**Background**

Laboratories that fill 384-well plates by hand move small volumes thousands of times a day. They need a cordless electronic pipette with 16 channels, from 1 to 30 µL, that fills a whole column of wells at once, for left- and right-handed users. It takes our existing disposable snap-on tips.

**Goals**

- Any volume from 1 to 30 µL, set in steps of 0.01 µL or finer. Every channel within ±1% at 30 µL.
- 30 µL drawn in at most 2.5 s.
- No key or trigger above 4 N, including throwing off all 16 tips.
- Display and finger support each turn at least 45° either way and stay put.
- Four hours of routine work per charge; recharged overnight.
- Seals, and any single damaged tip joint, replaceable at service.

**Constraints**

- 3,000 a year. Works cost at most €280, tooling included.
- At most 360 g, and 275 mm high without tips. Forward of the grip, the part over the plate is at most 45 mm wide and 70 mm high, so that the wells stay in view.
- Tip positions to ANSI/SLAS 4: 4.5 mm pitch.
- Tip joint: sealing nose Ø2.4, shank Ø3.1, snap ridge Ø3.3 at 6.5 mm above the nose's end; tip collar Ø4 outside. A tip takes up to 2.5 N to snap on. It is free once its collar is below the ridge.
- Our charging stand touches two round 5 V contacts, Ø4.5, facing outwards on the display housing's flanks, 58 mm over their faces. Our micro-B cord must also fit.
- The instrument may hang from one finger; allow 10 N for jerks.
- Bench use at 15 to 35 °C, wiped with 70% ethanol, not autoclaved.

We have a toolroom, machine shop, assembly line and calibration laboratory. Regular suppliers cover sheet metal, castings, plastic and rubber moulding, printed parts, extrusions, turned parts, wire goods, glass, electronics, plating and painting.

**Design reasoning**

**Sixteen pistons in one hand**

The row is 15 × 4.5 = 67.5 mm long. The obvious layout puts a piston straight above each tip. But fittings, pistons, their travel and the moving plate need about 90 mm of height, and a straight row would carry that height along the whole foot. The limit there is 70 mm. So I gather the pistons in two banks of eight, 20 mm apart, inside the handle at the rear of the row, and lead the air forward through channels. The foot in front then holds the channels, the tip fittings, the ejector and the battery.

Piston diameter settles stroke and speed. At Ø1.9 the area is 2.835 mm², so 30 µL takes 10.6 mm. A motor with an M3 × 0.5 screw and 400 half steps a turn gives 0.00125 mm, or 0.0035 µL, a step. At 12 turns a second the stroke lasts 1.8 s. A Ø1.5 piston would need 17 mm and 2.8 s, which is too slow. A Ø3 piston would move only 0.14 mm for 1 µL, and every position error would count 2.5 times as much.

The seals stand still and the pistons slide through them. The Ø2.1 cylinders then need no fine finish, because nothing seals on them. Each EPDM ring of 0.7 cord sits in a Ø3.05 pocket, squeezed 18%. EPDM bears ethanol.

**Equal air in unequal channels**

The channels are grooves in the underside of the cylinder block, closed by a gasket on the manifold. Bonded plates would be thinner, but service could not open them. The grooves run from 27 to 66.5 mm, and more air means a softer link between piston and liquid. I therefore deepen the cross legs and end pads of the shorter ones, by up to 1.9 mm, until all channels hold nearly the same air.

Only raised beads press the gasket, by 0.35 of its 1.5 mm. Even so I estimate about 700 N between the two rows of screws, which bows the block and splays the banks. A soft silicone of 30 Shore A and a 1.6 mm web between the banks are there to limit this. The pistons have 0.15 mm of side play in their plate, and I expect up to 0.1 mm of splay.

The tip fittings are separate PVDF pieces dropped into the manifold from above, so that one can be renewed. The price is that only the gasket holds them down: a hard push while loading tips can lift one slightly into the rubber.

**One motor, two jobs**

Stripping cannot be done by thumb. I allow 30 N for the row; at 4 N and 6 mm of travel that is 45 mm of thumb stroke. A second motor of the same kind adds 54 g and breaks the mass limit. So the metering motor does it. Past the blow-out, the piston plate runs down another 10 mm. Its two legs, in line with the screw, press two levers pivoted in front of the row. The arms are 93 and 56.25 mm, so the stripper moves 6.0 mm.

All 16 tips at once could take 40 N. The stripper's underside is stepped by 0.5 mm, so it starts four tips at a time. At the screw, 30 × 56.25 / 93 = 18 N, plus 7 N of seal drag and about 2 N from the return springs, makes 27 N. The screw at 14 N mm gives 14 / (1.34 × 0.235) = 44 N with greased threads, a margin of 1.6. A NEMA 11 motor would give more, but at about 110 g against 54 it takes the instrument to some 380 g. NEMA 8 it is.

The levers are glass-filled nylon, 2.4 mm thick. Each takes 10 N at its tail, 22 mm from the most stressed section, 4.05 mm high: 220 / (2.4 × 4.05² / 6) = 33.5 MPa, about a third of the moist material's static strength; fatigue over years of tip changes is still to be calculated.

For cost I use a motor with a plain M3 screw rather than a ground one, and take out the backlash with a second, standard nut. A spring holds the nuts 10 N apart, more than the 7 N of drag, so the metering nut stays on one flank in both directions. Rubber pads hold the piston heads down for the same reason. The plate runs on two stainless tubes 25 mm apart, in brass bushes 12 mm long. The screw locks itself, so holding a volume takes no current.

**A head and a finger hook that turn**

The 24 × 60 × 8 cell could stand above the motor. The motor ends at 122.5 mm and the finger hook's journal begins at 152, so a 60 mm cell lifts everything by 30 mm or more, to at least 277 mm. It lies in the foot instead, under a cover with two screws.

Display head and finger rest both turn on Ø20 journals, in bearings split with the shells. Each carries a greased O-ring squeezed 13%, which I estimate holds about 80 N mm. Stops act at 50°. The journals are hollow, and the leads run through them with slack. The trigger sits in the finger rest and turns with it. With 10 N at the very tip of the hook, 14 mm from its 6.6 × 3.8 mm root, the stress is 140 / 9.4 = 15 MPa, low for ABS.

The main board has a tongue that brings the micro-B socket to the upper edge of the head. The charging contacts are pressed into ears of the face plate, so one piece fixes their 58 mm.

**Making 3,000 a year**

This volume pays for moulds but not for automation. Shells, cover, head, keys and finger rest are ABS, mostly with 1.6 mm walls, ribs of 1.3 and draft; the shells part on their seam. The window is hard-coated polycarbonate, cut from sheet. Block, seal retainer and piston plate are PEI, which moulds accurately and takes up little water. The block's long cylinders are drilled and its seal pockets milled after moulding, because core pins that slender would bend. Manifold and stripper are glass-filled polypropylene.

The 48,000 pistons a year are headed from stainless wire and ground. Nut, bushes and contacts are turned brass. Gasket and piston keeper are laser cut, so they need no tool. Motor, cell, display, switches, O-rings, screws, inserts and home sensor are bought.

Assembly starts with the liquid end. Fittings go into the manifold, then gasket and block; the ejector rods line up the plates before twelve screws close them. Stripper, levers, seals, retainer and guide tubes follow, then the loaded piston plate, started through funnels. The motor frame closes the stack with two long screws through the tubes, and the drive can be leak-tested by itself. Head and finger rest are built separately. All three are laid in the left shell, the leads are plugged in, and the right shell goes on. Battery and cover come last, then calibration by weighing.

**Against the brief**

- Steps: met, 0.0035 µL against 0.01. Volume: 11 mm of travel sweeps 31.2 µL, but the air stretches under the hanging liquid, so 30 µL in the tip isn't shown yet. Only 0.4 mm of stroke is spare at the top; that sum needs your tips' air volume.
- ±1% per channel: to be tested. Bank splay is the main risk; its size under the 700 N must be known before the block's mould is ordered.
- 30 µL in 2.5 s: 1.8 s by calculation; to be tested at speed.
- Keys and trigger: met; 2.5 N switches against 4 N.
- Tip removal: the last group of tips is pushed to 2.3 mm below the ridge. The 30 N is my assumption, to be tested.
- Turning 45°: met, 50° for both. Keys and trigger are symmetrical, for either hand. Holding torque to be tested.
- Four hours a charge: to be tested. The cell holds 4.7 Wh, so the average may be 1.18 W; with the motor running it is 3.3 W, so this depends on pauses; the energy of a routine cycle must be added up before release.
- Overnight recharge: I limit the charger to 0.3 A, so 1.28 Ah takes about 5 h. Slow, but inside a night; to be tested.
- Service: met for the seals, which lie under one retainer. Fittings lift out singly, but the stripper has to be pressed off its rods before the manifold opens far enough; to be tested.
- Mass: met, 323 of 360 g. Height: met, 247 of 275 mm. Foot: met, 38 of 45 mm wide and 63 of 70 mm high.
- 4.5 mm pitch: met as drawn; each fitting has 0.03 mm of side play. Tip joint: the ridge is as asked, but the nose tapers from Ø2.4 down to 2.3, and below the ridge the shank is Ø2.9 to 3.0. Missed, until the fitting is corrected to Ø2.4 and Ø3.1.
- Stand contacts: met, Ø4.5 and 58 mm. Micro-B cord: the opening is provided, but the socket isn't in the model yet; fit to be tested.
- Hanging load of 10 N: 15 MPa at the hook's root; the shells' ribs that hold the finger rest are to be tested.
- Tip loading at 2.5 N each: to be tested, because of the gasket. First I have to work out its force on one brim; if that is below 2.5 N, the block needs a firm stop over each.
- Ethanol and 15 to 35 °C: materials chosen for it, except that stressed ABS can craze in ethanol. Screw bosses and the contacts' ears need a strain calculation or a resistant grade; wiping to be tested.
- Cost: not costed, so the €280 stays open until parts, moulds and assembly are priced. The single motor, plain screw, standard second nut and untooled flat parts serve it.

design.py (build123d, millimetres) builds the pieces and their assembly, and ends with product, the parts list, where each made piece names the folder of its shop programs. Its other words: bodies: what moves as one, the first standing still; joins: how the copies of a body hold; joints: a tree, each at 0 in the pose drawn; holds_by: the pair that keeps a setting, or hand, or load; stops: copies that meet at the end of a range; couples: gears, screws, belts and cables; followers: pushed along until they touch; springs: their two ends; cables: drawn only; order: each copy with the way it comes from, and how far; show: about six seconds of the product at work; stands: false if it is held, hung or bolted down; in_place: wound, tied or threaded where it sits; yearly: how many are made in a year; spec: the ratings, loads, sizes and flows of such a product. Part 1 of 2:

FILE: design.py
"""Electronic 16-channel pipette, 1 to 30 uL."""
from functools import cache
from math import copysign, cos, dist, pi, radians, sin, tan

from build123d import *


WALL, RIB = 1.6, 1.3
DRAFT = 0.6  # degrees, on ribs, bosses and pockets
LEAN = tan(radians(DRAFT))
SHUT_OFF = 3  # degrees, on the edges of windows, where the halves of a mould shut on each other
CORNER_R, ROOT_R = WALL / 2, WALL / 4  # inside corners between walls, and at the roots of ribs and bosses
PLAY, SNUG = 0.2, 0.05
UP = (Align.CENTER, Align.CENTER, Align.MIN)
DOWN = (Align.CENTER, Align.CENTER, Align.MAX)

# Thread-forming screws
SCREW_D, PILOT_D, CLEAR_D, BOSS_D = 2.2, 1.75, 2.5, 4.8
HARD_PILOT_D = 1.9  # in PEI and filled nylon
WELL_D, WELL_BOSS_D, WELL_FLOOR = 4.8, 7.6, 2

# Boot: level sections (z, rear, front, half width)
SOLE_Z, CREASE_Z, LEDGE_Z, DECK_Z, TOP_Z = 13, 31, 39, 49.5, 185.5
SOLE_ROWS = [(SOLE_Z, -34.3, 100.5, 10.5), (17, -35.2, 101.4, 13.5), (21.5, -35.9, 102, 15.7), (26, -36.4, 102.3, 17.4), (CREASE_Z, -36.8, 102.4, 18.8)]
LEDGE_ROW = (LEDGE_Z, -36.2, 102.4, 19)
HANDLE_ROWS = [(60, -32.9, 19, 18.5), (84, -27.5, 23.3, 17.8), (108, -20.9, 27.5, 17.2), (130, -14.4, 31.5, 16.6), (148, -8.7, 35.2, 16.2),
               (161, -4.7, 38, 16), (170, -2.9, 39.7, 16), (177, -3.6, 40.7, 16.6)]
RIM_ROW, CROWN_ROW = (183, -7.3, 41.5, 18.3), (TOP_Z, 1.5, 38.5, 16)
INSTEP_Y = 15  # the handle's front where it leaves the foot
HEEL, SHIN, TOE = 0.7, 0.8, 0.5  # depth of the rounded ends, in half widths
SCOOP, SCOOP_Z, SCOOP_REACH = 2.5, 140, 32  # a hollow for the finger under the hook
DECK_ROWS = [(LEDGE_Z - 1, -10, 99, 16.3), (DECK_Z, -10, 98.2, 15.5)]  # under the cover
LEDGE_Y = 8  # where the ledge reaches its full width in front of the handle
FENCE_TOP = DECK_Z + 3.3  # at the seam
SHELL_SCREWS = [(2, 171), (-24, 64), (-28, 18), (95.5, 18)]
LIP = 1.2
EYE_ROWS, EYE_DEPTH = (5, 7, 9, 13, 17), 2.6  # eyes keep the battery's leads on the front wall, clear of the drive
DRIVE_PLUG, DRIVE_PLUG_Y, DRIVE_PLUG_Z, POLE_PITCH = (3.2, 11, 11), 11, 135, 1.25  # the drive unplugs from the head's harness

# Foot cover and battery
COVER_Z, COVER_TOP, COVER_END, COVER_HALF = LEDGE_Z + 0.1, 63, 101, 18.2
COVER_LEAN, COVER_R, COVER_END_R, COVER_CROWN = 3.5, 9, 8, 1.8
COVER_SCREW_Y, COVER_SCREW_Z, COVER_SCREW_X = 55.5, 43, 17.9
BATTERY, BATTERY_Y = (24, 60, 8), 59
CONNECTOR, CONNECTOR_Y = (11, 3.2, 6), 25.2
BATTERY_PAD, PAD_CORNER = (14, 44, 5), 1.5

# Head: x across, y up the face, z out of it
HEAD_TILT = 35
HEAD = Pos(0, 31.5, 220.5) * Rot(HEAD_TILT, 0, 0)
FACE_UP, FACE_OUT = (0, cos(radians(HEAD_TILT)), sin(radians(HEAD_TILT))), (0, -sin(radians(HEAD_TILT)), cos(radians(HEAD_TILT)))
HEAD_HALF, HEAD_MID, HEAD_REACH = 26, 3, 45.5
HEAD_PLAN = [(0, 48.5), (7, 48.5), (13, 48.1), (18.5, 47.2), (23, 46.5), (25.4, 44), (25.6, 39), (26.3, 22), (26.3, 0), (24.5, -18),
             (23, -33), (14.5, -42.7), (0, -42.7)]  # four cubic arcs: top, corner, side, chin
SKIRT, TUB_DEPTH = 5.5, 20.5
FACE_ROWS = [(-SKIRT - 0.4, 0), (-4, 0.1), (-2.6, 0.35), (-1.3, 0.9), (-0.4, 1.9), (0, 3.2)]  # (z, inset)
FACE_ROOM = [(-SKIRT - 1, WALL), (-4.8, 1.7), (-3.2, 2), (-WALL, 2.8)]
TUB_ROWS = [(-SKIRT, 0), (-9, 0.1), (-12.5, 0.3), (-15.8, 0.8), (-18.8, 2.2), (-20.9, 4.8)]
SCREEN_Y, SCREEN, WINDOW, WINDOW_CORNER, DISPLAY = 19, (36.5, 37.5), (41, 41.5, 0.75), 1, (42, 42.5, 2.6)
DISPLAY_PAD, DISPLAY_PAD_Y = (34, 26, 4), 23
TABS, TAB_W, TAB_T, PEG_Z, PEG_D = [(23.5, -6), (24, 30)], 4.6, 1.2, -8, 2  # pegs of the tub halves lock the face by its tabs
STUD_Y, STUD_Z, STUD_X, EAR_R, EAR_X, EAR_T, EAR_PLAY = 5.5, -10, 27, 3, 23.7, 2, 0.15
STUD_HEAD_D, STUD_HEAD, STUD_D, STUD_LENGTH = 4.5, 2, 2.5, 4.5
BOARD_TOP, BOARD_T = -7, 1.2
BOARD_PLAN = [(5, 46.9), (6.5, 46.1), (18, 44.9), (22, 42), (22, -19), (18.5, -30), (12.5, -37), (5, -40)]
BOARD_OUTLINE = BOARD_PLAN + [(-x, y) for x, y in reversed(BOARD_PLAN)]
BOARD_SCREWS = [(-10, 43), (10, 43), (-8, -6), (8, -6)]
TUB_SCREWS = [(29, -15.5), (-2, -15.5)]
PLUGS = {"battery": (-12, -16), "motor": (-2, -16), "sensor": (7.5, -16), "trigger": (14.5, -16)}  # under the board
STUD_PAD, DISPLAY_PLUG = (19, 9), (0, 4.5)
USB_SLOT = (8.4, 3.4)  # USB micro-B

# Keys: corners, then the switch under each
KEY_PLAY = 0.3  # between a flange and its seat, so that no switch is held down
KEY_TOP, KEY_FLANGE, KEY_HOLLOW, KEY_SEAT = 1.6, 0.8, 2.9, -WALL - KEY_PLAY
ARROW_PLAN, ARROW_STEM, CROSS_Y = [(0, 2.2), (5.5, 10.8), (0, 11.7), (-5.5, 10.8)], (0, 8.2), -22
SOFT_PLAN, SOFT_STEM = [(9.6, -10.4), (13, -15.6), (20, -13.6), (21, -10.9)], (15.3, -12.7)
EJECT_PLAN, EJECT_STEM = [(16.2, -22), (11.9, -28), (4.4, -39), (11.7, -35.8), (17.1, -30.3), (20.4, -22.2)], (13, -30.6)
SWITCH, SWITCH_H, BUTTON_D, KEY_TRAVEL = (4.2, 3.2, 1.9), 2.5, 2, 0.25
ARROWS = [Pos(0, CROSS_Y, 0) * Rot(0, 0, 90 * k) for k in range(4)]
SWITCHES = [*(tuple((at * Pos(*ARROW_STEM)).position)[:2] for at in ARROWS), *((side * x, y) for x, y in (SOFT_STEM, EJECT_STEM) for side in (1, -1))]

# Neck and finger rest turn in split bearings, each on a greased O-ring that is squeezed 13% across: 30 N, about 80 N mm
NECK_Y, REST_Y, COLLAR_D, COLLAR_GAP, SWIVEL, REST_SWING = 19.5, 22, 31, 0.6, 50, 50
JOURNAL_D, JOURNAL_BORE, FLANGE_D, LUG_W, LUG_R = 20, 14.6, 24, 3, 13
RING_D, RING_CORD, GLAND_D, GLAND_W = 17.5, 1.5, 17.6, 2
BEARING_D, BEARING_T, NECK_BEARING_Z, REST_BEARING_Z = 20.2, 2.2, 178.6, 153.6
NECK_RING_Z, REST_RING_Z, REST_JOURNAL_Z = NECK_BEARING_Z + BEARING_T - 0.6, REST_BEARING_Z + 0.6, REST_BEARING_Z - 1.6
DRUM_D, DRUM_Z, DRUM_TOP, DRUM_RIB_Z = 27.4, REST_BEARING_Z + BEARING_T + PLAY, 173.9, 164
POD_W, POD_Y, POD_FLOOR = 7, 40.5, 160.3
HOOK_ROWS = [(39.6, 158.2, 0, 6.6, 3.8), (44, 158, 10, 12.5, 4), (48.3, 156.4, 35, 12.5, 4), (51.8, 152.9, 58, 10.5, 3.8), (53.4, 148.4, 80, 9, 3.5),
             (53.6, 144, 92, 7, 3), (53.4, 140.8, 95, 4, 2.2)]  # (y, z, droop, width, thickness): it takes a finger of 19
TRIGGER_Y, TRIGGER_Z, TRIGGER_D, TRIGGER_CAP = 43.8, 169.3, 11, 2.6
BLADE_W, TRIGGER_FLANGE = 3.2, (6, 1.2)
TRIGGER_BOARD, TRIGGER_BOARD_Y = (16, 9, 1), 29.9
TRIGGER_BACK = TRIGGER_BOARD_Y + SWITCH_H

# Fittings: the 384-well grid of ANSI/SLAS 4; the tip joint is the maker's own
CHANNELS, PITCH = 16, 4.5
FITTINGS = [(0, i * PITCH) for i in range(CHANNELS)]
ROW_MID = (CHANNELS - 1) * PITCH / 2
NOSE_D, NOSE, SHANK_D, RIDGE_D, RIDGE_Z = 2.4, 2.5, 3.1, 3.3, 6.5
KEEL_Z, KEEL_W, SPIGOT_D, SPIGOT_PLAY, BRIM_D, BRIM, BRIM_PROUD = 14, 5.8, (3.3, 3.57), 0.06, 4, 1, 0.1
FITTING_BORE, BORE_STEP_Z = (0.8, 1.4, 1.8), 6.8
GATE_FLAT = 0.5  # on the brim, so that what is left of the gate stays clear of the socket

# Manifold and cylinder block
PLATE_HALF, PLATE_Y, PLATE_T, MANIFOLD_Z = 14.8, (-20.5, 77.5), 2.5, 27
BELLY_HALF, BELLY, BLOCK_T = 9.9, 1.5, 3.8
GASKET_T, GASKET_HALF, GASKET_SQUEEZE, BEAD_W, BEAD_H = 1.5, 11.1, 0.35, 0.4, 0.5  # only the beads beside the grooves press the gasket
GASKET_SHORE = 30  # Shore A: a harder sheet bows the block between its rows of screws
GASKET_GAP = GASKET_T - GASKET_SQUEEZE + BEAD_H
PORT_D, PORT_PAD_D = 0.7, 1.8
SEAT_Z = MANIFOLD_Z + PLATE_T
BLOCK_Z = SEAT_Z + GASKET_GAP
BLOCK_TOP, BANK_TOP = BLOCK_Z + BLOCK_T, 58.2
AXIS_Y, BANK_X, BORE_PITCH, BORE_D, BORE_FLOOR = -3, 10, 4, 2.1, 32.9
CYLINDERS = [(side * BANK_X, AXIS_Y + (k - 3.5) * BORE_PITCH) for k in range(CHANNELS // 2) for side in (1, -1)]
GROOVE_W, GROOVE_DEPTH, LANE_PITCH = 0.7, 1, 1.1
MANIFOLD_SCREWS = [(side * 12.4, y) for side in (1, -1) for y in (-15, 1, 19, 37, 54, 71)]
SEAL_CORD, SEAL_POCKET_D, SEAL_POCKET, SEAL_LEAD_IN = 0.7, 3.05, 0.8, 0.15  # squeezed 18%, a ring is as high as its pocket and can't shuttle
INSERT_D, INSERT_SEAT, SCREW_BOSS = 3, 4.5, 1.7

PISTON_D, PISTON_LENGTH, PISTON_HEAD_D, PISTON_HEAD = 1.9, 30.4, 3.2, 1
PISTON_PAD, PAD_SQUEEZE = (4, 32, 1.5), 0.2  # rubber holds every head down on the plate
LEAD_D, LEAD = 3, 0.5  # M3, greased: 14 N mm give 44 N
DRAW, BLOW_OUT, OVERRUN = 11, 2.3, 10
BANK, RETAINER_T, CARRIAGE_T, KEEPER_T = (5, 33), 1.5, 3, 1.21
CARRIAGE_Z = BANK_TOP + RETAINER_T + BLOW_OUT + OVERRUN
GUIDES, GUIDE_D, GUIDE_BORE, GUIDE_PLAY = [(0, AXIS_Y - 12.5), (0, AXIS_Y + 12.5)], 4, 2.4, 0.04
BUSH_D, BUSH_SEAT_D, BUSH, BUSH_BOSS = 5.54, 5.5, 12, 9
KEEPER_SCREWS, KEEPER_BOSS_D = [(sx * 4.3, AXIS_Y + sy * 6.2) for sx in (1, -1) for sy in (1, -1)], 4.4
KEEPER_Z = CARRIAGE_T + PISTON_HEAD + PISTON_PAD[2] - PAD_SQUEEZE
NUT_D, NUT, NUT_FLANGE_D, NUT_FLANGE, FOLLOWER_AF, FOLLOWER = 4.6, 5, 5.4, 1, 5.5, 2.4
NUT_SPRING_D, NUT_SPRING_WIRE, NUT_SPRING_FITTED, NUT_SPRING_FREE = 5.2, 0.6, 5, 7.5  # 10 N between the two nuts, against 7 N of the seals' drag
FOLLOWER_Z = KEEPER_Z - 0.3 - FOLLOWER
NUT_Z = FOLLOWER_Z - NUT_SPRING_FITTED
CUP_D, CUP_Z = 8.8, NUT_Z - NUT_FLANGE - 2.5
FRAME, FRAME_Z, FRAME_T = (25, 32), CARRIAGE_Z + DRAW + BUSH_BOSS, 2.5
MOTOR_Z, MOTOR_W, MOTOR_L, MOTOR_PILOT, LEAD_LENGTH = FRAME_Z + FRAME_T, 20, 28, 15, 43
MOTOR_SCREWS = [(sx * 8, AXIS_Y + sy * 8) for sx in (1, -1) for sy in (1, -1)]  # NEMA 8
GUIDE_SEAT_D, RETAINER_SEAT, FRAME_SEAT = 4.1, 2, 1
BUSH_WELL_Z = BANK_TOP + RETAINER_T - (BUSH - BUSH_BOSS) - PLAY  # the bushes dip into wells of the retainer
GUIDE_Z = BUSH_WELL_Z - RETAINER_SEAT
GUIDE_LENGTH = FRAME_Z + FRAME_SEAT - GUIDE_Z
POST_D, POST_TOP, POST_SKIRT = 6, GUIDE_Z - 1.2, 2
WEB_TOP = POST_TOP - POST_SKIRT - 0.5
SENSOR_W, SENSOR_Y, SENSOR_H, SENSOR_EAR, SENSOR_SCREW, SENSOR_BOSS = 7.6, (13, 19), 5, 2, (8, 14), 2
FLAG_W, FLAG_Y, FLAG_Z = 1.8, (13.4, 15.8), (5, MOTOR_Z + SENSOR_H / 2 - CARRIAGE_Z)  # its edge lies in the beam at the pistons' zero

# Ejector: 30 N at the stripper take 27 N at the screw
STRIPPER_Z, STRIPPER_W, STRIPPER_STEP, RAIL_W, RAIL_Z = 8.7, 7, 0.5, 10, (10.5, 19)
RODS, ROD_D, ROD_GUIDE_D, ROD_BOSS_D = [(0, -6), (0, 2 * ROW_MID + 6)], 2.5, 2.6, 5
ROD_SOCKET_D, ROD_TIP_D, ROD_TIP, ROD_HEAD_D, ROD_HEAD = 2.2, 2.22, 6.3, 4.2, 1
ROD_Z, RAIL_Y = RAIL_Z[0] + ROD_TIP, (RODS[0][1] - 2.8, RODS[1][1] + 2.8)
SPRING_D, SPRING_WIRE, SPRING_FITTED, SPRING_FREE = 3.8, 0.3, 10.5, 15
SPRING_TOP = BLOCK_TOP + SPRING_FITTED
PUSHERS, PUSHER_D, PUSHER_HOLE_D = [(4.55, ROW_MID), (-4.55, ROW_MID)], 2.2, 2.7
LEVER_X, LEVER_T, LOBE_R, TAIL_Z = 3.9, 2.4, 2, 47.6
PIVOT_D, PIVOT, PIVOT_Y, PIVOT_Z, TONGUE_Z = 2, 12, 90, 43.4, BLOCK_Z + 2
LEVER_SWING = OVERRUN / (PIVOT_Y - AXIS_Y) * 180 / pi
STRIP = (PIVOT_Y - ROW_MID) * sin(radians(LEVER_SWING))


# ---------------------------------------------------------------- shapes used by several pieces

def block(x, y, z):
    """A box between three pairs of coordinates."""
    return Solid.make_box(x[1] - x[0], y[1] - y[0], z[1] - z[0], Plane((x[0], y[0], z[0])))


def about(middle, size):
    return middle - size / 2, middle + size / 2


def rib(x, y, z, draft=DRAFT):
    """A drafted bar with its tip at x, growing toward the side wall."""
    with BuildPart() as bar:
        with BuildSketch(Plane.YZ.offset(x)), Locations((sum(y) / 2, sum(z) / 2)):
            Rectangle(y[1] - y[0], z[1] - z[0])
        extrude(amount=HEAD_HALF + 2 - x, taper=-draft)
    return bar.part


def pocket(x, y, z, draft=DRAFT):
    """A drafted room, open to the seam, with its floor at x."""
    return Pos(x, 0, 0) * mirror_x(rib(0, y, z, draft))


def under_slope(body, z):
    """What lies of a body under a shut-off that falls away from z at the seam."""
    return body.split(Plane((0, 0, z), z_dir=(tan(radians(SHUT_OFF)), 0, 1)), Keep.BOTTOM)


def inside_corners(part):
    """The edges at which two faces meet in a sharp hollow."""
    normals, corners = {}, []
    for face in part.faces():
        for edge in face.edges():
            normal = face.normal_at(edge @ 0.5)
            if edge in normals and normal.get_angle(normals[edge]) > 55 and normal.cross(normals[edge]).dot(edge % 0.5) < 0:
                corners.append(edge)
            normals[edge] = normal
    return ShapeList(corners)


def roots(part, features):
    """The inside corners at which ribs or bosses leave a wall."""
    return inside_corners(part).filter_by(lambda edge: any(feature.distance_to(edge @ 0.5) < 0.01 for feature in features))


def pillar(x, y, z):
    """An upright bar or slot that narrows from z[0] to z[1]."""
    with BuildPart() as bar:
        with BuildSketch(Plane.XY.offset(z[0])), Locations((sum(x) / 2, sum(y) / 2)):
            Rectangle(x[1] - x[0], y[1] - y[0])
        extrude(amount=z[1] - z[0], taper=DRAFT)
    return bar.part


def mirror_x(shape):
    return shape.mirror(Plane.YZ)


def post(start, d, length, way=(0, 0, 1), draft=-DRAFT):
    """A round post or hole that narrows along its way (widens, with a positive draft)."""
    at = Plane(start, z_dir=way)
    return Solid.make_cone(d / 2, d / 2 + length * tan(radians(draft)), length, at) if draft else Solid.make_cylinder(d / 2, length, at)


def turned(*profile):
    """A solid of revolution about z from (radius, z) corners."""
    with BuildPart() as part:
        with BuildSketch(Plane.XZ):
            Polygon(*profile, align=None)
        revolve(axis=Axis.Z)
    return part.part


def gland(z):
    """The (radius, z) corners of a friction ring's groove in its journal."""
    low, high = about(z, GLAND_W)
    return [(JOURNAL_D / 2, low - 0.1), (GLAND_D / 2, low), (GLAND_D / 2, high), (JOURNAL_D / 2, high + 0.1)]


def screw_posts(places, wells, pilot):
    """Bosses, and the holes in them, for the screws that join two halves: wells for their heads, or pilot holes so deep."""
    way, far = (1, 0, 0), HEAD_HALF + 2
    bosses = [post((0, *p), WELL_BOSS_D if wells else BOSS_D, far, way, DRAFT) for p in places]
    holes = [post((-1, *p), CLEAR_D if wells else PILOT_D + 0.1, (WELL_FLOOR + 1 if wells else pilot) + 1, way) for p in places]
    return bosses, holes + [post((WELL_FLOOR, *p), WELL_D, far, way, DRAFT) for p in places if wells]


# ---------------------------------------------------------------- boot

def scoop(z):
    return SCOOP * cos(pi / 2 * min(abs(z - SCOOP_Z) / SCOOP_REACH, 1)) ** 2


def boot_loft(rows, nose, x0):
    """Right half of a body through level sections with a round heel and a rounded front."""
    wires, full = [], 0.56
    for z, rear, front, half in rows:
        at = lambda x, y: (x, y, z + LEAN * x * (1 if z <= CREASE_Z else -1))  # sole, ledge, deck and crown have draft
        depth = nose * half - 1.65 * scoop(z)
        a, b, c, d = at(x0, rear), at(half, rear + HEEL * half), at(half, front - depth), at(x0, front)
        wires.append(Wire([Edge.make_bezier(a, at(full * half, rear + LEAN * half), at(half, b[1] - full * HEEL * half), b), Edge.make_line(b, c),
                           Edge.make_bezier(c, at(half, c[1] + full * depth), at(full * half, front - LEAN * half), d), Edge.make_line(d, a)]))
    return Solid.make_loft(wires)


def inset(row, by, rise=0.0):
    z, rear, front, half = row
    return z + rise, rear + by, front - by, half - by


def handle_rows(wall):
    """The handle's sections at even steps, on a fair curve through its rows."""
    z, rear, _, half = LEDGE_ROW
    rows = [inset((z, rear, INSTEP_Y, half), wall, -wall), *(inset(r, wall) for r in HANDLE_ROWS), inset(RIM_ROW, 1.8 * wall, -wall * 0.7)]
    curve = Edge.make_spline([r[1:] for r in rows], parameters=[r[0] for r in rows]).geom_adaptor()
    levels = [rows[0][0] + (rows[-1][0] - rows[0][0]) * k / 30 for k in range(31)]
    return [(z, rear, front - scoop(z), half) for z in levels for rear, front, half in [curve.Value(z).Coord()]]


@cache
def boot(wall=0.0, x0=0.0):
    """Right half of foot, handle and deck, shrunk by wall and beginning at x0."""
    sole = [inset(r, wall, wall * (CREASE_Z - r[0]) / (CREASE_Z - SOLE_Z)) for r in SOLE_ROWS]
    handle = handle_rows(wall)
    with BuildPart() as body:
        add(boot_loft(sole, TOE, x0))
        add(boot_loft([sole[-1], inset(LEDGE_ROW, wall, -wall)], TOE, x0))
        add(boot_loft(handle, SHIN, x0))
        add(boot_loft([handle[-1], inset(CROWN_ROW, wall / 3, -wall)], SHIN, x0))
        add(boot_loft([inset(r, wall, -wall) for r in DECK_ROWS], TOE, x0))
    return body.part


def seam_strips(near, far, x, over=0.0):
    """Bands along the handle's two seams, from near to far under the skin: the lip of one shell and the rebate of the other."""
    rows = handle_rows(0)[5:24]
    with BuildPart() as strips:
        with BuildSketch(Plane.YZ.offset(x[0])):
            for column, inward in ((1, 1), (2, -1)):
                with BuildLine():
                    a, b = (Spline([(r[column] + inward * depth, r[0] + over * ((r is rows[-1]) - (r is rows[0]))) for r in rows]) for depth in (near, far))
                    Line(a @ 0, b @ 0)
                    Line(a @ 1, b @ 1)
                make_face()
        extrude(amount=x[1] - x[0], dir=(1, 0, 0))
    return strips.part


def swept_slot(y, width, reach, swing, z):
    """The right half of the room that a radial arm sweeps about an upright axis at y."""
    with BuildPart() as slot:
        with BuildSketch(Plane.XY.offset(z[0] - 1)), Locations((0, y)):
            with Locations(Rot(0, 0, -swing)):
                Polygon((width / 2, 0), (width / 2, 2 * reach), (-3 * reach, 2 * reach), (-3 * reach, 0), align=None)
            Circle(reach, mode=Mode.INTERSECT)
        extrude(amount=z[1] - z[0] + 2)
        add(pocket(reach, (0, y + 2 * reach), z), mode=Mode.INTERSECT)
    return slot.part


def rest_window():
    return swept_slot(REST_Y, POD_W, 24, REST_SWING, (DRUM_Z, DRUM_TOP + PLAY))


@cache
def shell_openings():
    """The other rooms that break through a shell from its seam."""
    sole, bay, crown = (SOLE_Z - 2, SOLE_Z + 3), (DECK_Z + 0.3, DECK_Z + 8), TOP_Z + 0.8
    return [pocket(RAIL_W / 2 + 0.3, (RAIL_Y[0] - 0.4, RAIL_Y[1] + 0.4), sole, SHUT_OFF), pocket(PUSHERS[0][0] + 1.7, about(ROW_MID, 3.8), sole, SHUT_OFF),
            pocket(13.2, (4, 20.5), (LEDGE_Z + 1, 60.2), SHUT_OFF),  # the drive and the battery's leads pass under the cover
            under_slope(pocket(BATTERY[0] / 2 + 0.3, about(BATTERY_Y, BATTERY[1] + 1), bay), FENCE_TOP),
            pocket(BATTERY[0] / 2 - 4, about(BATTERY_Y, BATTERY[1] - 12), (DECK_Z - 3, DECK_Z + 1)),  # the battery lies on a frame
            under_slope(pocket(CONNECTOR[0] / 2 + 0.3, about(CONNECTOR_Y, CONNECTOR[1] + 2 * PLAY), bay), FENCE_TOP),
            under_slope(post((0, NECK_Y, NECK_BEARING_Z - 1), BEARING_D, 10, draft=0), crown),
            under_slope(swept_slot(NECK_Y, LUG_W, LUG_R + 0.4, SWIVEL, (TOP_Z - 2.5, TOP_Z + 2)), crown)]


@cache
def shell_ribs():
    """What holds the drive, the swivels and the leads in a shell."""
    across, shelf = (-12, 45), DRUM_TOP + 0.3
    with BuildPart() as ribs:
        for x, y in ((13.1, -7), (10.5, 27), (10.5, 62)):
            add(rib(x, about(y, RIB), (MANIFOLD_Z - 4, BLOCK_TOP + 5)))
        for y in (PLATE_Y[0] - SNUG - RIB, PLATE_Y[1] + SNUG):
            add(rib(7.5, (y, y + RIB), (MANIFOLD_Z - 2, BLOCK_TOP)))
        add(pocket(PLATE_HALF + SNUG, (PLATE_Y[0] + 1, PLATE_Y[1] - 1), (MANIFOLD_Z, BLOCK_TOP)), mode=Mode.SUBTRACT)
        add(rib(LEVER_X + LEVER_T + PLAY, about(PIVOT_Y, RIB), (PIVOT_Z - 1.5, DECK_Z)))  # keeps the levers and their pin in
        for y in (AXIS_Y - 7, AXIS_Y + 3):
            add(rib(11, about(y, RIB), (FRAME_Z, MOTOR_Z + 3)) - pocket(FRAME[0] / 2 + 0.1, about(y, 4), (FRAME_Z - 1, MOTOR_Z + 0.3)))
        for z, _, front, _ in (handle_rows(0)[k] for k in EYE_ROWS):
            add(rib(0, (front - EYE_DEPTH - 0.7 - RIB, front), about(z, RIB)) - pocket(1.7, (front - EYE_DEPTH - 0.7, front + 1), about(z, 3)))
        thick, wide, tall = DRIVE_PLUG
        with Locations((0, DRIVE_PLUG_Y, DRIVE_PLUG_Z)):  # a cross takes the connector by its corners
            cross = [Rot(turn, 0, 0) * rib(0.7, about(0, RIB), about(0, 1.6 * tall)) for turn in (45, -45)]
            add(cross[0] + cross[1] - pocket(thick / 2 + 0.1, about(0, wide + PLAY), about(0, tall + PLAY)))
        add(rib(0, across, (NECK_BEARING_Z, NECK_BEARING_Z + BEARING_T)))
        for y, z, bore in ((across, (REST_BEARING_Z, REST_BEARING_Z + BEARING_T), BEARING_D), ((across[0], REST_Y - 5), about(DRUM_RIB_Z, RIB), DRUM_D + 0.3),
                           ((REST_Y - DRUM_D / 2 - 1, across[1]), (shelf, shelf + RIB), JOURNAL_BORE + 1.4)):
            add(rib(0, y, z) - post((0, REST_Y, z[0] - 1), bore, 5, draft=0))
        add(post((10, COVER_SCREW_Y, COVER_SCREW_Z), BOSS_D, 8, (1, 0, 0), DRAFT))
    return ribs.part


@cache
def ribbed_shell():
    """The walls and ribs that both shells have, rounded along ledge and deck and at the ribs' roots."""
    front, rear = (boot(WALL, -2).split(Plane.XZ.offset(-LEDGE_Y), keep) for keep in (Keep.BOTTOM, Keep.TOP))
    under_ledge = front.edges().filter_by(Axis.Y).group_by(Axis.X)[-1].sort_by(Axis.Z)[-1]
    with BuildPart() as shell:
        add(boot())
        add(front.fillet(CORNER_R, [under_ledge]) + rear, mode=Mode.SUBTRACT)
        fillet(inside_corners(shell.part).sort_by(SortBy.LENGTH)[-1], ROOT_R)  # on the ledge, clear of the cover's rim
        fillet(inside_corners(shell.part).sort_by(SortBy.LENGTH)[-1], CORNER_R)  # under the deck
        add(shell_ribs() & boot(WALL / 2))
        fillet(roots(shell.part, [shell_ribs()]), ROOT_R)
    return shell.part


def shell_half(wells):
    """A shell lying on the right: with the screws' wells and a rebate, or with their bosses and a lip."""
    bosses, holes = screw_posts(SHELL_SCREWS, wells, 8.5)
    with BuildPart() as shell:
        add(ribbed_shell())
        add([boss & boot(WALL / 2) for boss in bosses])
        fillet(roots(shell.part, bosses[:-1] if wells else bosses), ROOT_R)  # the toe's well merges with sole and wall, and keeps its edges
        if wells:
            add(seam_strips(0.75, WALL + 1, (-1, LIP + 0.1), 0.1), mode=Mode.SUBTRACT)
        else:
            add(seam_strips(0.8, WALL + 0.2, (-LIP, 3)))
        fence = pocket(BATTERY[0] / 2 + 0.3 + RIB, about(BATTERY_Y, BATTERY[1] + 1 + 2 * RIB), (DECK_Z - 0.8, FENCE_TOP))
        cradle = pocket(CONNECTOR[0] / 2 + 0.3 + RIB, about(CONNECTOR_Y, CONNECTOR[1] + 2 * PLAY + 2 * RIB), (DECK_Z - 0.8, FENCE_TOP))
        add(under_slope(fence + cradle, FENCE_TOP).split(Plane.YZ))
        add(post((14.8, COVER_SCREW_Y, COVER_SCREW_Z), BOSS_D, 3, (1, 0, 0)) & hood(WALL + 0.05))  # the cover's screw clamps against this pad
        add([rest_window(), *shell_openings(), *holes], mode=Mode.SUBTRACT)
        add(post((9, COVER_SCREW_Y, COVER_SCREW_Z), 1.65, 10, (1, 0, 0)), mode=Mode.SUBTRACT)
    return shell.part


def make_right_shell():
    return shell_half(True)


def make_left_shell():
    return mirror_x(shell_half(False))


def hood(wall=0.0, below=0.0):
    """The foot cover's body, shrunk by wall, running on into the handle."""
    lean, eaves = tan(radians(COVER_LEAN)), COVER_TOP - COVER_CROWN - wall
    low, high = COVER_HALF - wall + below * lean, COVER_HALF - wall - (eaves - COVER_Z) * lean
    with BuildPart() as body:
        with BuildSketch(Plane.XZ.offset(10 + below)) as arch:
            with BuildLine():
                Polyline((-high, eaves), (-low, COVER_Z - below), (low, COVER_Z - below), (high, eaves))
                ThreePointArc((high, eaves), (0, COVER_TOP - wall), (-high, eaves))
            make_face()
            fillet(arch.vertices().group_by(Axis.Y)[-1], COVER_R - wall)
        extrude(amount=-130)
        end = Plane((0, COVER_END - wall, COVER_Z), z_dir=(0, 1, lean))
        split(bisect_by=end, keep=Keep.BOTTOM)
        fillet(body.faces().sort_by(Axis.Y)[-1].edges().sort_by(Axis.Z)[1:], COVER_END_R - wall)
    return body.part


def make_foot_cover():
    clear = boot_loft([inset(r, -PLAY, -0.3) for r in handle_rows(0)[:8]], SHIN, -0.5)
    with BuildPart() as cover:
        add(hood())
        add(hood(WALL, 1), mode=Mode.SUBTRACT)
        add([clear, mirror_x(clear)], mode=Mode.SUBTRACT)
        with BuildSketch(Plane.XY.offset(DECK_Z + 0.6 + CONNECTOR[2])), Locations((0, CONNECTOR_Y)):  # keeps the battery's connector in its cradle
            Rectangle(6, 1.2)
        extrude(amount=COVER_TOP - 1.6 - DECK_Z - CONNECTOR[2], taper=-DRAFT)
        split(bisect_by=Plane((0, 2.5, COVER_Z), z_dir=(0, 1, -0.26)))  # a land in place of a feather edge
        for side in (1, -1):
            with Locations(Plane((side * COVER_SCREW_X, COVER_SCREW_Y, COVER_SCREW_Z), z_dir=(side, 0, 0))):
                add(turned((0, -3), (1.1, -3), (1.1, -0.9), (2.05, 0.05), (2.05, 1), (0, 1)), mode=Mode.SUBTRACT)
    return cover.part


def pad(size):
    with BuildPart() as foam:
        with BuildSketch():
            RectangleRounded(size[0], size[1], PAD_CORNER)
        extrude(amount=size[2])
    return foam.part


def make_battery_pad():
    return pad(BATTERY_PAD)


def make_finger_rest():
    """A drum in the handle, whose pod carries hook and trigger. Trigger and board drop into its slots, and the shells' shelf shuts them in."""
    journal, drum, end, floor = JOURNAL_D / 2, DRUM_D / 2, REST_JOURNAL_Z, DRUM_Z + WALL
    wide, tall, thick = TRIGGER_BOARD
    slot_y = TRIGGER_BOARD_Y - thick / 2
    cheek = pillar((wide / 2 - 1.4, drum), about(slot_y, 4), (floor - 0.1, DRUM_TOP + 0.1))
    with BuildPart() as rest:
        for y, z, droop, width, thickness in HOOK_ROWS:
            with BuildSketch(Plane((0, y, z), (1, 0, 0), (0, cos(radians(droop)), -sin(radians(droop))))):
                Ellipse(width / 2, thickness / 2)
        loft()
        fillet(rest.faces().sort_by(Axis.Z)[0].edges(), 0.5)
        with BuildPart() as pod:
            add(block(about(0, POD_W), (REST_Y, POD_Y), (DRUM_Z + PLAY, DRUM_TOP)))
            fillet(pod.edges().filter_by(Axis.Y).group_by(Axis.Z)[0], 1.2)
        with Locations((0, REST_Y, 0)):
            add(turned((0, end), (journal, end), *gland(REST_RING_Z), (journal, DRUM_Z), (drum, DRUM_Z + PLAY - 0.02), (drum, DRUM_TOP), (0, DRUM_TOP)))
        add(post((0, REST_Y, DRUM_TOP), DRUM_D - 2.8, DRUM_TOP - floor, (0, 0, -1)).cut(cheek, mirror_x(cheek)), mode=Mode.SUBTRACT)
        add(post((0, REST_Y, floor), JOURNAL_BORE, floor - end, (0, 0, -1)), mode=Mode.SUBTRACT)
        add([pillar(about(0, wide + 0.5), about(slot_y, thick + 0.3), (DRUM_TOP, TRIGGER_Z - tall / 2)),
             pillar(about(0, TRIGGER_FLANGE[0] + 0.7), (TRIGGER_BOARD_Y, TRIGGER_BACK + TRIGGER_FLANGE[1] + KEY_PLAY), (DRUM_TOP, floor)),
             pillar(about(0, BLADE_W + 0.5), (REST_Y, POD_Y + 0.5), (DRUM_TOP, POD_FLOOR))], mode=Mode.SUBTRACT)
    return rest.part


def make_trigger():
    """A round cap on a blade, whose flange rests on the switch; y points out of the handle."""
    reach, r = TRIGGER_Y - TRIGGER_BACK, TRIGGER_D / 2
    low, high = POD_FLOOR + 0.1 - TRIGGER_Z, DRUM_TOP - TRIGGER_Z
    with BuildPart() as trigger:
        with BuildSketch() as cap:
            Polygon((0, reach - TRIGGER_CAP - 0.3), (r, reach - TRIGGER_CAP), (r, reach - 0.3), (1, reach), (0, reach), align=None)
            fillet(cap.vertices().group_by(Axis.X)[-1].sort_by(Axis.Y)[-1], 1.5)
        revolve(axis=Axis.Y)
        with BuildSketch(Plane.YZ):
            Polygon((0, low), (reach - 4.5, low), (reach - 2, 1 - r), (reach - 2, high), (0, high), align=None)
        extrude(amount=BLADE_W / 2, both=True)
        add(block(about(0, TRIGGER_FLANGE[0]), (0, TRIGGER_FLANGE[1]), (low, high)))
    return trigger.part


def make_trigger_board():
    with BuildPart() as board:
        Box(*TRIGGER_BOARD, align=UP)
    return board.part


# ---------------------------------------------------------------- head

def head_loft(rows, x0=None):
    """A body through the head's plan, drawn in by each row's inset; from x0, its right half."""
    wires = []
    for z, by in rows:
        points = [Vector(x * (1 - by / HEAD_HALF) or x0 or 0, HEAD_MID + (y - HEAD_MID) * (1 - by / HEAD_REACH), z) for x, y in HEAD_PLAN]
        arcs = [Edge.make_bezier(*points[k:k + 4]) for k in range(0, len(points) - 1, 3)]
        wires.append(Wire(arcs + ([mirror_x(arc) for arc in arcs] if x0 is None else [Edge.make_line(points[-1], points[0])])))
    return Solid.make_loft(wires)


def key_outline(corners, grow=0.0):
    with BuildSketch() as outline:
        Polygon(*corners, align=None)
        for k, corner in enumerate(map(Vector, corners)):
            blunt = (Vector(corners[k - 1]) - corner).get_angle(Vector(corners[(k + 1) % len(corners)]) - corner) > 140
            fillet(outline.vertices().sort_by_distance(corner)[0], 14 if blunt else 1)
        if grow:
            offset(amount=grow)
    return outline.sketch


def key(corners, stem):
    with BuildPart() as cap:
        extrude(Pos(0, 0, KEY_SEAT) * key_outline(corners), KEY_TOP - KEY_SEAT, dir=(0, 0, 1))
        draft(cap.faces().sort_by(Axis.Z)[1:-1], Plane.XY.offset(KEY_SEAT), 1)
        fillet(cap.edges().group_by(Axis.Z)[-1], 0.5)
        extrude(Pos(0, 0, KEY_SEAT) * key_outline(corners, 0.6), KEY_FLANGE, dir=(0, 0, -1))
        with BuildSketch(Plane.XY.offset(KEY_SEAT - KEY_FLANGE)):
            add(key_outline(corners, -1.05))
            with Locations(stem):
                Rectangle(*((1.2, 20) if corners is SOFT_PLAN else (20, 1.2)), mode=Mode.SUBTRACT)
        extrude(amount=KEY_HOLLOW, dir=(0, 0, 1), mode=Mode.SUBTRACT)
        add(post((*stem, KEY_TOP - 1), BUTTON_D, KEY_TOP - 1 - BOARD_TOP - SWITCH_H, (0, 0, -1)))
    return cap.part


def make_arrow_key():
    return key(ARROW_PLAN, ARROW_STEM)


def make_right_soft_key():
    return key(SOFT_PLAN, SOFT_STEM)


def make_left_soft_key():
    return mirror_x(make_right_soft_key())


def make_right_eject_key():
    return key(EJECT_PLAN, EJECT_STEM)


def make_left_eject_key():
    return mirror_x(make_right_eject_key())


def ear(grow=0.0):
    """The tab of the face that carries a charging stud."""
    with BuildPart() as tab:
        with BuildSketch(Plane.YZ.offset(EAR_X - 15 * grow)), Locations((STUD_Y, STUD_Z)):
            Circle(EAR_R + grow)
            Rectangle(2 * (EAR_R + grow), -SKIRT - STUD_Z + 0.5, align=(Align.CENTER, Align.MIN))
        extrude(amount=EAR_T + 30 * grow)
        if not grow:
            with BuildSketch(Plane.XZ.offset(-STUD_Y)):  # a gusset up to the face
                Polygon((EAR_X - 0.3, 0.3 - SKIRT), (EAR_X + 1.2, 0.3 - SKIRT), (EAR_X + 0.4, 0.3 - WALL), (EAR_X - 0.3, 0.3 - WALL), align=None)
            extrude(amount=EAR_R, both=True)
            split(bisect_by=Plane((EAR_X - 0.08, 0, 0), z_dir=(1, 0, 2 * LEAN)))
    return tab.part


def rim_plane(side):
    """Where face and tub meet: the tub halves' rim has draft, and the face follows it."""
    return Plane((side * (HEAD_HALF + 1), 0, -SKIRT), z_dir=(-side * LEAN, 0, 1))


def make_face_plate():
    with BuildPart() as face:
        add(head_loft(FACE_ROWS))
        add(head_loft(FACE_ROOM), mode=Mode.SUBTRACT)
        split(bisect_by=rim_plane(1))
        split(bisect_by=rim_plane(-1))
        for x, y in TABS:
            tab = pillar((x - TAB_T - 0.1, x + 0.8), about(y, TAB_W), (0.1 - WALL, PEG_Z - TAB_W / 2))
            tab = tab.cut(block((x, x + 2), about(y, 2 * TAB_W), (2 * PEG_Z, -SKIRT)), post((x, y, PEG_Z), PEG_D + PLAY, 2 * TAB_T, (-1, 0, 0), 0))
            add([tab, mirror_x(tab)])
        with BuildSketch(Plane.XY.offset(0.1 - WALL)), Locations((0, SCREEN_Y)):  # six bars locate the display
            with GridLocations(DISPLAY[0] + 1.2, 0, 2, 1):
                Rectangle(1, 10)
            with GridLocations(32, DISPLAY[1] + 1.2, 2, 2):
                Rectangle(4, 1)
        extrude(amount=-1.5)
        for x, y in BOARD_SCREWS:
            add(post((x, y, BOARD_TOP), 4.4, -BOARD_TOP - 1, draft=DRAFT))
            add(post((x, y, BOARD_TOP), PILOT_D + 0.05, -BOARD_TOP - 1.2), mode=Mode.SUBTRACT)
        with BuildSketch(), Locations((0, SCREEN_Y)):
            RectangleRounded(WINDOW[0] + 0.2, WINDOW[1] + 0.2, WINDOW_CORNER + 0.1)
        extrude(amount=-WINDOW[2], mode=Mode.SUBTRACT)
        with BuildSketch():
            with Locations((0, SCREEN_Y)):
                RectangleRounded(*SCREEN, 0.5)
            with Locations(*ARROWS):
                add(key_outline(ARROW_PLAN, PLAY))
            for corners in (SOFT_PLAN, EJECT_PLAN):
                add([key_outline(corners, PLAY), Rot(0, 180, 0) * key_outline(corners, PLAY)])
        extrude(amount=-WALL - 0.5, dir=(0, 0, 1), mode=Mode.SUBTRACT)
        collar = post((HEAD_HALF - 1, STUD_Y, STUD_Z), 2 * EAR_R - 0.4, STUD_X - HEAD_HALF + 1, (1, 0, 0))
        tab = ear() + collar - post((STUD_X, STUD_Y, STUD_Z), STUD_D - 0.02, 5, (-1, 0, 0), 0)
        add([tab, mirror_x(tab)])
    return face.part


def make_window():
    """Of hard-coated sheet, which bears ethanol."""
    with BuildPart() as window:
        with BuildSketch():
            RectangleRounded(WINDOW[0], WINDOW[1], WINDOW_CORNER)
        extrude(amount=WINDOW[2])
    return window.part


def make_display_pad():
    return pad(DISPLAY_PAD)


def make_charging_stud():
    """Its lead is soldered on before it is pressed in."""
    head, shank = STUD_HEAD_D / 2, STUD_D / 2
    return turned((0, -STUD_LENGTH), (shank - 0.3, -STUD_LENGTH), (shank, 0.3 - STUD_LENGTH), (shank, 0), (head, 0), (head, STUD_HEAD - 0.5), (head - 0.5, STUD_HEAD), (0, STUD_HEAD))


def make_main_board():
    with BuildPart() as board:
        with BuildSketch():
            Polygon(*reversed(BOARD_OUTLINE), align=None)
            with Locations(*BOARD_SCREWS):
                Circle(CLEAR_D / 2, mode=Mode.SUBTRACT)
        extrude(amount=BOARD_T)
    return board.part


@cache
def tub_body(wall=0.0, x0=0.0):
    """Right half of the head's tub and collar in the head's frame, shrunk by wall."""
    rows = [(z + wall * (z + SKIRT) / (TUB_ROWS[-1][0] + SKIRT) * 0.8, by + wall) for z, by in TUB_ROWS]
    level = HEAD.inverse()
    with BuildPart() as body:
        add(head_loft([(-SKIRT + bool(wall), wall), *rows[1:]], x0))
        split(bisect_by=Plane((0, 0, wall - TUB_DEPTH), z_dir=(-0.03, 0, 1)))
        collar = level * post((0, NECK_Y, TOP_Z - 1), COLLAR_D - 2 * wall, 22, draft=0)
        add(collar & block((x0, 30), (-60, 60), (-50, -13)))
        split(bisect_by=Plane(level * Pos(0, 0, TOP_Z + COLLAR_GAP + wall) * Rot(0, -DRAFT, 0)))
    return body.part


@cache
def tub_openings():
    top = HEAD_MID + HEAD_REACH
    usb_z = BOARD_TOP - BOARD_T - 1.3
    bore = post((0, NECK_Y, TOP_Z + 3), JOURNAL_BORE, 15, (0, 0, -1), 0).split(Plane((0, 0, NECK_BEARING_Z - 3), z_dir=(-tan(radians(SHUT_OFF)), 0, 1)))
    return [HEAD.inverse() * bore, pocket(USB_SLOT[0] / 2, (top - 4, top + 2), about(usb_z, USB_SLOT[1]), SHUT_OFF),
            pocket(BOARD_PLAN[1][0] + PLAY, (top - 4, BOARD_PLAN[0][1] + PLAY), about(BOARD_TOP - BOARD_T / 2, BOARD_T + 2 * PLAY))]  # the board's tongue brings the socket within a plug's reach


def tub_half(wells):
    """A tub half lying on the right, with its share of the neck; the screws' wells lie on the hidden side."""
    bosses, holes = screw_posts(TUB_SCREWS, wells, 19)
    seat = NECK_BEARING_Z - 0.25
    journal, flange = JOURNAL_D / 2, FLANGE_D / 2
    with BuildPart() as neck:
        add(turned((0, seat - 2.2), (flange, seat - 1.6), (flange, seat - 0.05), (journal, seat + 0.05), *gland(NECK_RING_Z), (journal, TOP_Z),
                   (LUG_R + 1.5, TOP_Z + 0.2), (LUG_R + 1.5, TOP_Z + 1.3), (0, TOP_Z + 1.3)))
        add(block((0, LUG_W / 2), (0, LUG_R), (TOP_Z - 1.6, TOP_Z + 0.5)))
        split(bisect_by=Plane.YZ)
    with BuildPart() as grips:  # slotted ribs take the board's edge
        for x, y in ((20.6, 36), (20.6, 17), (20.6, -11), (12, -33)):
            add(rib(x, about(y, 1.2), (-13, -SKIRT - 0.15)))
        add([rib(0.5, about(y, 1.2), (-TUB_DEPTH, z)) for y, z in TUB_SCREWS])
        extrude(Pos(0, 0, BOARD_TOP - BOARD_T - 0.15) * Face(Wire.make_polygon([(1.01 * x, 1.01 * y) for x, y in BOARD_OUTLINE])), BOARD_T + 0.3, dir=(0, 0, 1), mode=Mode.SUBTRACT)
        add([post((x - TAB_T, y, PEG_Z - PLAY / 2), PEG_D - 0.15, 3, (1, 0, 0), 3) for x, y in TABS])  # low in their holes, the tapered pegs draw the face onto the rim
    with BuildPart() as tub:
        add(tub_body())
        add(tub_body(WALL, -2).cut(grips.part, *bosses), mode=Mode.SUBTRACT)
        split(bisect_by=rim_plane(1), keep=Keep.BOTTOM)
        fillet(inside_corners(tub.part).sort_by(SortBy.LENGTH)[-2:], CORNER_R)  # where the collar meets the tub and its own floor
        if wells:
            fillet(roots(tub.part, bosses), ROOT_R)
        add(HEAD.inverse() * Pos(0, NECK_Y, 0) * neck.part)
        add([ear(EAR_PLAY), *tub_openings(), *holes], mode=Mode.SUBTRACT)
    return tub.part


def make_right_tub():
    return tub_half(False)


def make_left_tub():
    return mirror_x(tub_half(True))


# ---------------------------------------------------------------- liquid end

def spigot(play=0.0):
    """The (radius, z) corners of a fitting from the keel up to its brim; with play, those of its socket."""
    low, high, brim = ((d + play) / 2 for d in (*SPIGOT_D, BRIM_D))
    top = SEAT_Z + BRIM_PROUD
    return [(low, KEEL_Z), (high, top - BRIM), (brim, top - BRIM), (brim + play / 4, top)]


def make_tip_fitting():
    """It drops into the manifold from above and can be renewed; the gasket seals on its brim and holds it down."""
    nose, shank, (tip, low, high) = NOSE_D / 2, SHANK_D / 2, (d / 2 for d in FITTING_BORE)
    top = SEAT_Z + BRIM_PROUD
    with BuildPart() as fitting:
        add(turned((tip, 0), (nose - 0.25, 0), (nose - 0.05, 0.4), (nose, NOSE), (shank - 0.1, NOSE + 0.6), (shank - 0.05, RIDGE_Z - 0.7), (RIDGE_D / 2, RIDGE_Z),
                   (shank, RIDGE_Z + 0.4), *spigot(), (high, top), (low, BORE_STEP_Z + 0.4), (tip, BORE_STEP_Z)))
        add(block(about(0, BRIM_D), (BRIM_D / 2 - GATE_FLAT, BRIM_D), (top - BRIM, top)), mode=Mode.SUBTRACT)
    return fitting.part


def groove_path(channel):
    """From a cylinder across to its lane, along the lane, and in to its fitting."""
    (x, y), (_, end) = CYLINDERS[channel], FITTINGS[channel]
    lane = x * (1 - LANE_PITCH * (CHANNELS // 2 - 1 - channel // 2) / BANK_X)
    return list(dict.fromkeys([(x, y), (lane, y), (lane, end), (0, end)]))


def groove_plan(rim=0.0):
    """All the grooves with the pads over their fittings, widened by rim."""
    width = GROOVE_W + 2 * rim
    with BuildSketch() as plan:
        for path in map(groove_path, range(CHANNELS)):
            for a, b in zip(path, path[1:]):
                with Locations(((a[0] + b[0]) / 2, (a[1] + b[1]) / 2)):
                    Rectangle(abs(b[0] - a[0]) + width, abs(b[1] - a[1]) + width)
        with Locations(*FITTINGS):
            Circle(PORT_PAD_D / 2 + rim)
    return plan.sketch


def air_chambers():
    """The cross legs and the pad of a short groove are deepened, so that each channel holds the air of the longest."""
    paths, roof = [groove_path(c) for c in range(CHANNELS)], BLOCK_Z - BEAD_H + GROOVE_DEPTH
    length = lambda path: sum(map(dist, path, path[1:]))
    area, rooms = BANK_X * GROOVE_W + pi / 4 * PORT_PAD_D ** 2, []
    for path in paths[:-1]:
        depth = round((length(paths[-1]) - length(path)) * GROOVE_W * (GROOVE_DEPTH - GASKET_SQUEEZE) / area, 1)
        rooms += [pillar(about((a[0] + b[0]) / 2, abs(b[0] - a[0]) + GROOVE_W), about(a[1], GROOVE_W), (roof, roof + depth)) for a, b in zip(path, path[1:]) if a[1] == b[1]]
        rooms.append(post((*path[-1], roof), PORT_PAD_D, depth))
    return rooms


def manifold_outline(half=PLATE_HALF, short=0.0, corner=3):
    with BuildSketch() as outline, Locations((0, sum(PLATE_Y) / 2)):
        RectangleRounded(2 * half, PLATE_Y[1] - PLATE_Y[0] - 2 * short, corner)
    return outline.sketch

def make_manifold():
    """The lower plate: its rim limits the gasket's squeeze, its belly keeps it flat."""
    with BuildPart() as plate:
        extrude(Pos(0, 0, BLOCK_Z) * manifold_outline(), MANIFOLD_Z - BLOCK_Z, taper=DRAFT)
        extrude(Pos(0, 0, MANIFOLD_Z) * manifold_outline(BELLY_HALF, 1), -BELLY, taper=DRAFT)
        with BuildSketch(Plane.XY.offset(SEAT_Z)):
            add(manifold_outline(GASKET_HALF + 0.1, 1.4, 1))
            with Locations(*((x - copysign(1, x), y) for x, y in MANIFOLD_SCREWS)):
                SlotCenterToCenter(2, CLEAR_D)
        extrude(amount=GASKET_GAP, mode=Mode.SUBTRACT)
        with BuildSketch(Plane.XY.offset(KEEL_Z)), Locations((0, ROW_MID)):
            SlotCenterToCenter(2 * ROW_MID, KEEL_W, rotation=90)
        extrude(amount=MANIFOLD_Z - KEEL_Z, taper=-DRAFT)
        add([post((*p, MANIFOLD_Z), ROD_BOSS_D + PLAY, MANIFOLD_Z - ROD_Z - 0.4, (0, 0, -1)) for p in RODS])
        add(pillar(about(0, 2), (RODS[0][1], RODS[1][1]), (MANIFOLD_Z, ROD_Z + 1)))
        with Locations(*FITTINGS):
            add(turned((0, KEEL_Z), *spigot(SPIGOT_PLAY), (0, SEAT_Z + BRIM_PROUD)), mode=Mode.SUBTRACT)
        add([post((*p, ROD_Z), ROD_GUIDE_D, BLOCK_Z - ROD_Z, draft=0) for p in RODS], mode=Mode.SUBTRACT)
        add([post((*p, MANIFOLD_Z - BELLY), PUSHER_HOLE_D + 0.1, BELLY + PLATE_T) for p in PUSHERS], mode=Mode.SUBTRACT)
        add([post((*p, MANIFOLD_Z), CLEAR_D - 0.1, PLATE_T) for p in MANIFOLD_SCREWS], mode=Mode.SUBTRACT)
    return plate.part


def make_gasket():
    with BuildPart() as gasket:
        with BuildSketch():
            add(manifold_outline(GASKET_HALF, 1.5, 1))
            with Locations(*FITTINGS):
                Circle(PORT_PAD_D / 2 - 0.2, mode=Mode.SUBTRACT)
            with Locations(*RODS, *PUSHERS):
                Circle(PUSHER_HOLE_D / 2 + 0.05, mode=Mode.SUBTRACT)
        extrude(amount=GASKET_T)
    return gasket.part


def make_cylinder_block():
    """Two banks of eight cylinders on the grooved upper plate of the manifold, with a tongue for the levers' pivot."""
    port, bore, gland_r, floor = PORT_D / 2, BORE_D / 2, SEAL_POCKET_D / 2, BANK_TOP - SEAL_POCKET
    lug = pillar((LEVER_X - 1.6, LEVER_X - 0.1), (PLATE_Y[1] - 6, PIVOT_Y + 3), (TONGUE_Z, PIVOT_Z + 3))
    lug = lug.split(Plane((0, PIVOT_Y - 3, PIVOT_Z + 3), z_dir=(0, -0.6, 1)), Keep.BOTTOM)
    with BuildPart() as body:
        extrude(Pos(0, 0, BLOCK_Z) * manifold_outline(), BLOCK_T, taper=DRAFT)
        extrude(Pos(0, 0, BLOCK_Z) * groove_plan(BEAD_W), -BEAD_H)
        with BuildSketch(Plane.XY.offset(BANK_TOP)):
            with Locations((BANK_X, AXIS_Y), (-BANK_X, AXIS_Y)):
                SlotOverall(BANK[1], BANK[0], rotation=90)
        extrude(amount=BLOCK_TOP - BANK_TOP, taper=-DRAFT)
        add([post((*p, POST_TOP), POST_D, POST_TOP - BLOCK_TOP, (0, 0, -1), DRAFT) for p in GUIDES])
        add(pillar(about(0, 2 * BANK_X), about(GUIDES[0][1], WALL), (BLOCK_TOP, WEB_TOP)))  # a web keeps the gasket's thrust from splaying the banks
        add([post((*p, BLOCK_TOP), 4.4, SCREW_BOSS) for p in MANIFOLD_SCREWS])
        add([block(about(0, 2 * (LEVER_X + LEVER_T)), (PLATE_Y[1] - 1, PIVOT_Y + 4), (BLOCK_Z, TONGUE_Z)), lug, mirror_x(lug)])
        add(post((-5, PIVOT_Y, PIVOT_Z), PIVOT_D + 0.1, 10, (1, 0, 0), 0), mode=Mode.SUBTRACT)
        with Locations(*CYLINDERS):
            add(turned((0, BLOCK_Z), (port, BLOCK_Z), (port, BORE_FLOOR - 0.25), (bore, BORE_FLOOR), (bore, floor), (gland_r, floor), (gland_r, BANK_TOP - SEAL_LEAD_IN),
                       (gland_r + SEAL_LEAD_IN, BANK_TOP), (0, BANK_TOP)), mode=Mode.SUBTRACT)
        extrude(Pos(0, 0, BLOCK_Z - BEAD_H) * groove_plan(), GROOVE_DEPTH, mode=Mode.SUBTRACT)
        add(air_chambers(), mode=Mode.SUBTRACT)
        add([post((*p, POST_TOP), d, depth, (0, 0, -1), lean) for p in GUIDES
             for d, depth, lean in ((INSERT_D, INSERT_SEAT, 0), (INSERT_D - 0.2, POST_TOP - BLOCK_TOP - 2, -DRAFT))], mode=Mode.SUBTRACT)
        add([post((*p, BLOCK_Z), d, BLOCK_T, draft=0) for places, d in ((RODS, ROD_GUIDE_D), (PUSHERS, PUSHER_HOLE_D)) for p in places], mode=Mode.SUBTRACT)
        add([post((*p, BLOCK_Z), HARD_PILOT_D + 0.05, BLOCK_T + SCREW_BOSS + 0.5) for p in MANIFOLD_SCREWS], mode=Mode.SUBTRACT)
    return body.part


def carriage_outline():
    """Two bars over the banks, joined by a waist."""
    with BuildSketch() as outline:
        with Locations((BANK_X, AXIS_Y), (-BANK_X, AXIS_Y)):
            SlotOverall(BANK[1], BANK[0], rotation=90)
        with Locations((0, AXIS_Y)):
            Rectangle(2 * BANK_X, 26)
        with Locations(*GUIDES):
            Circle(4)
    return outline.sketch
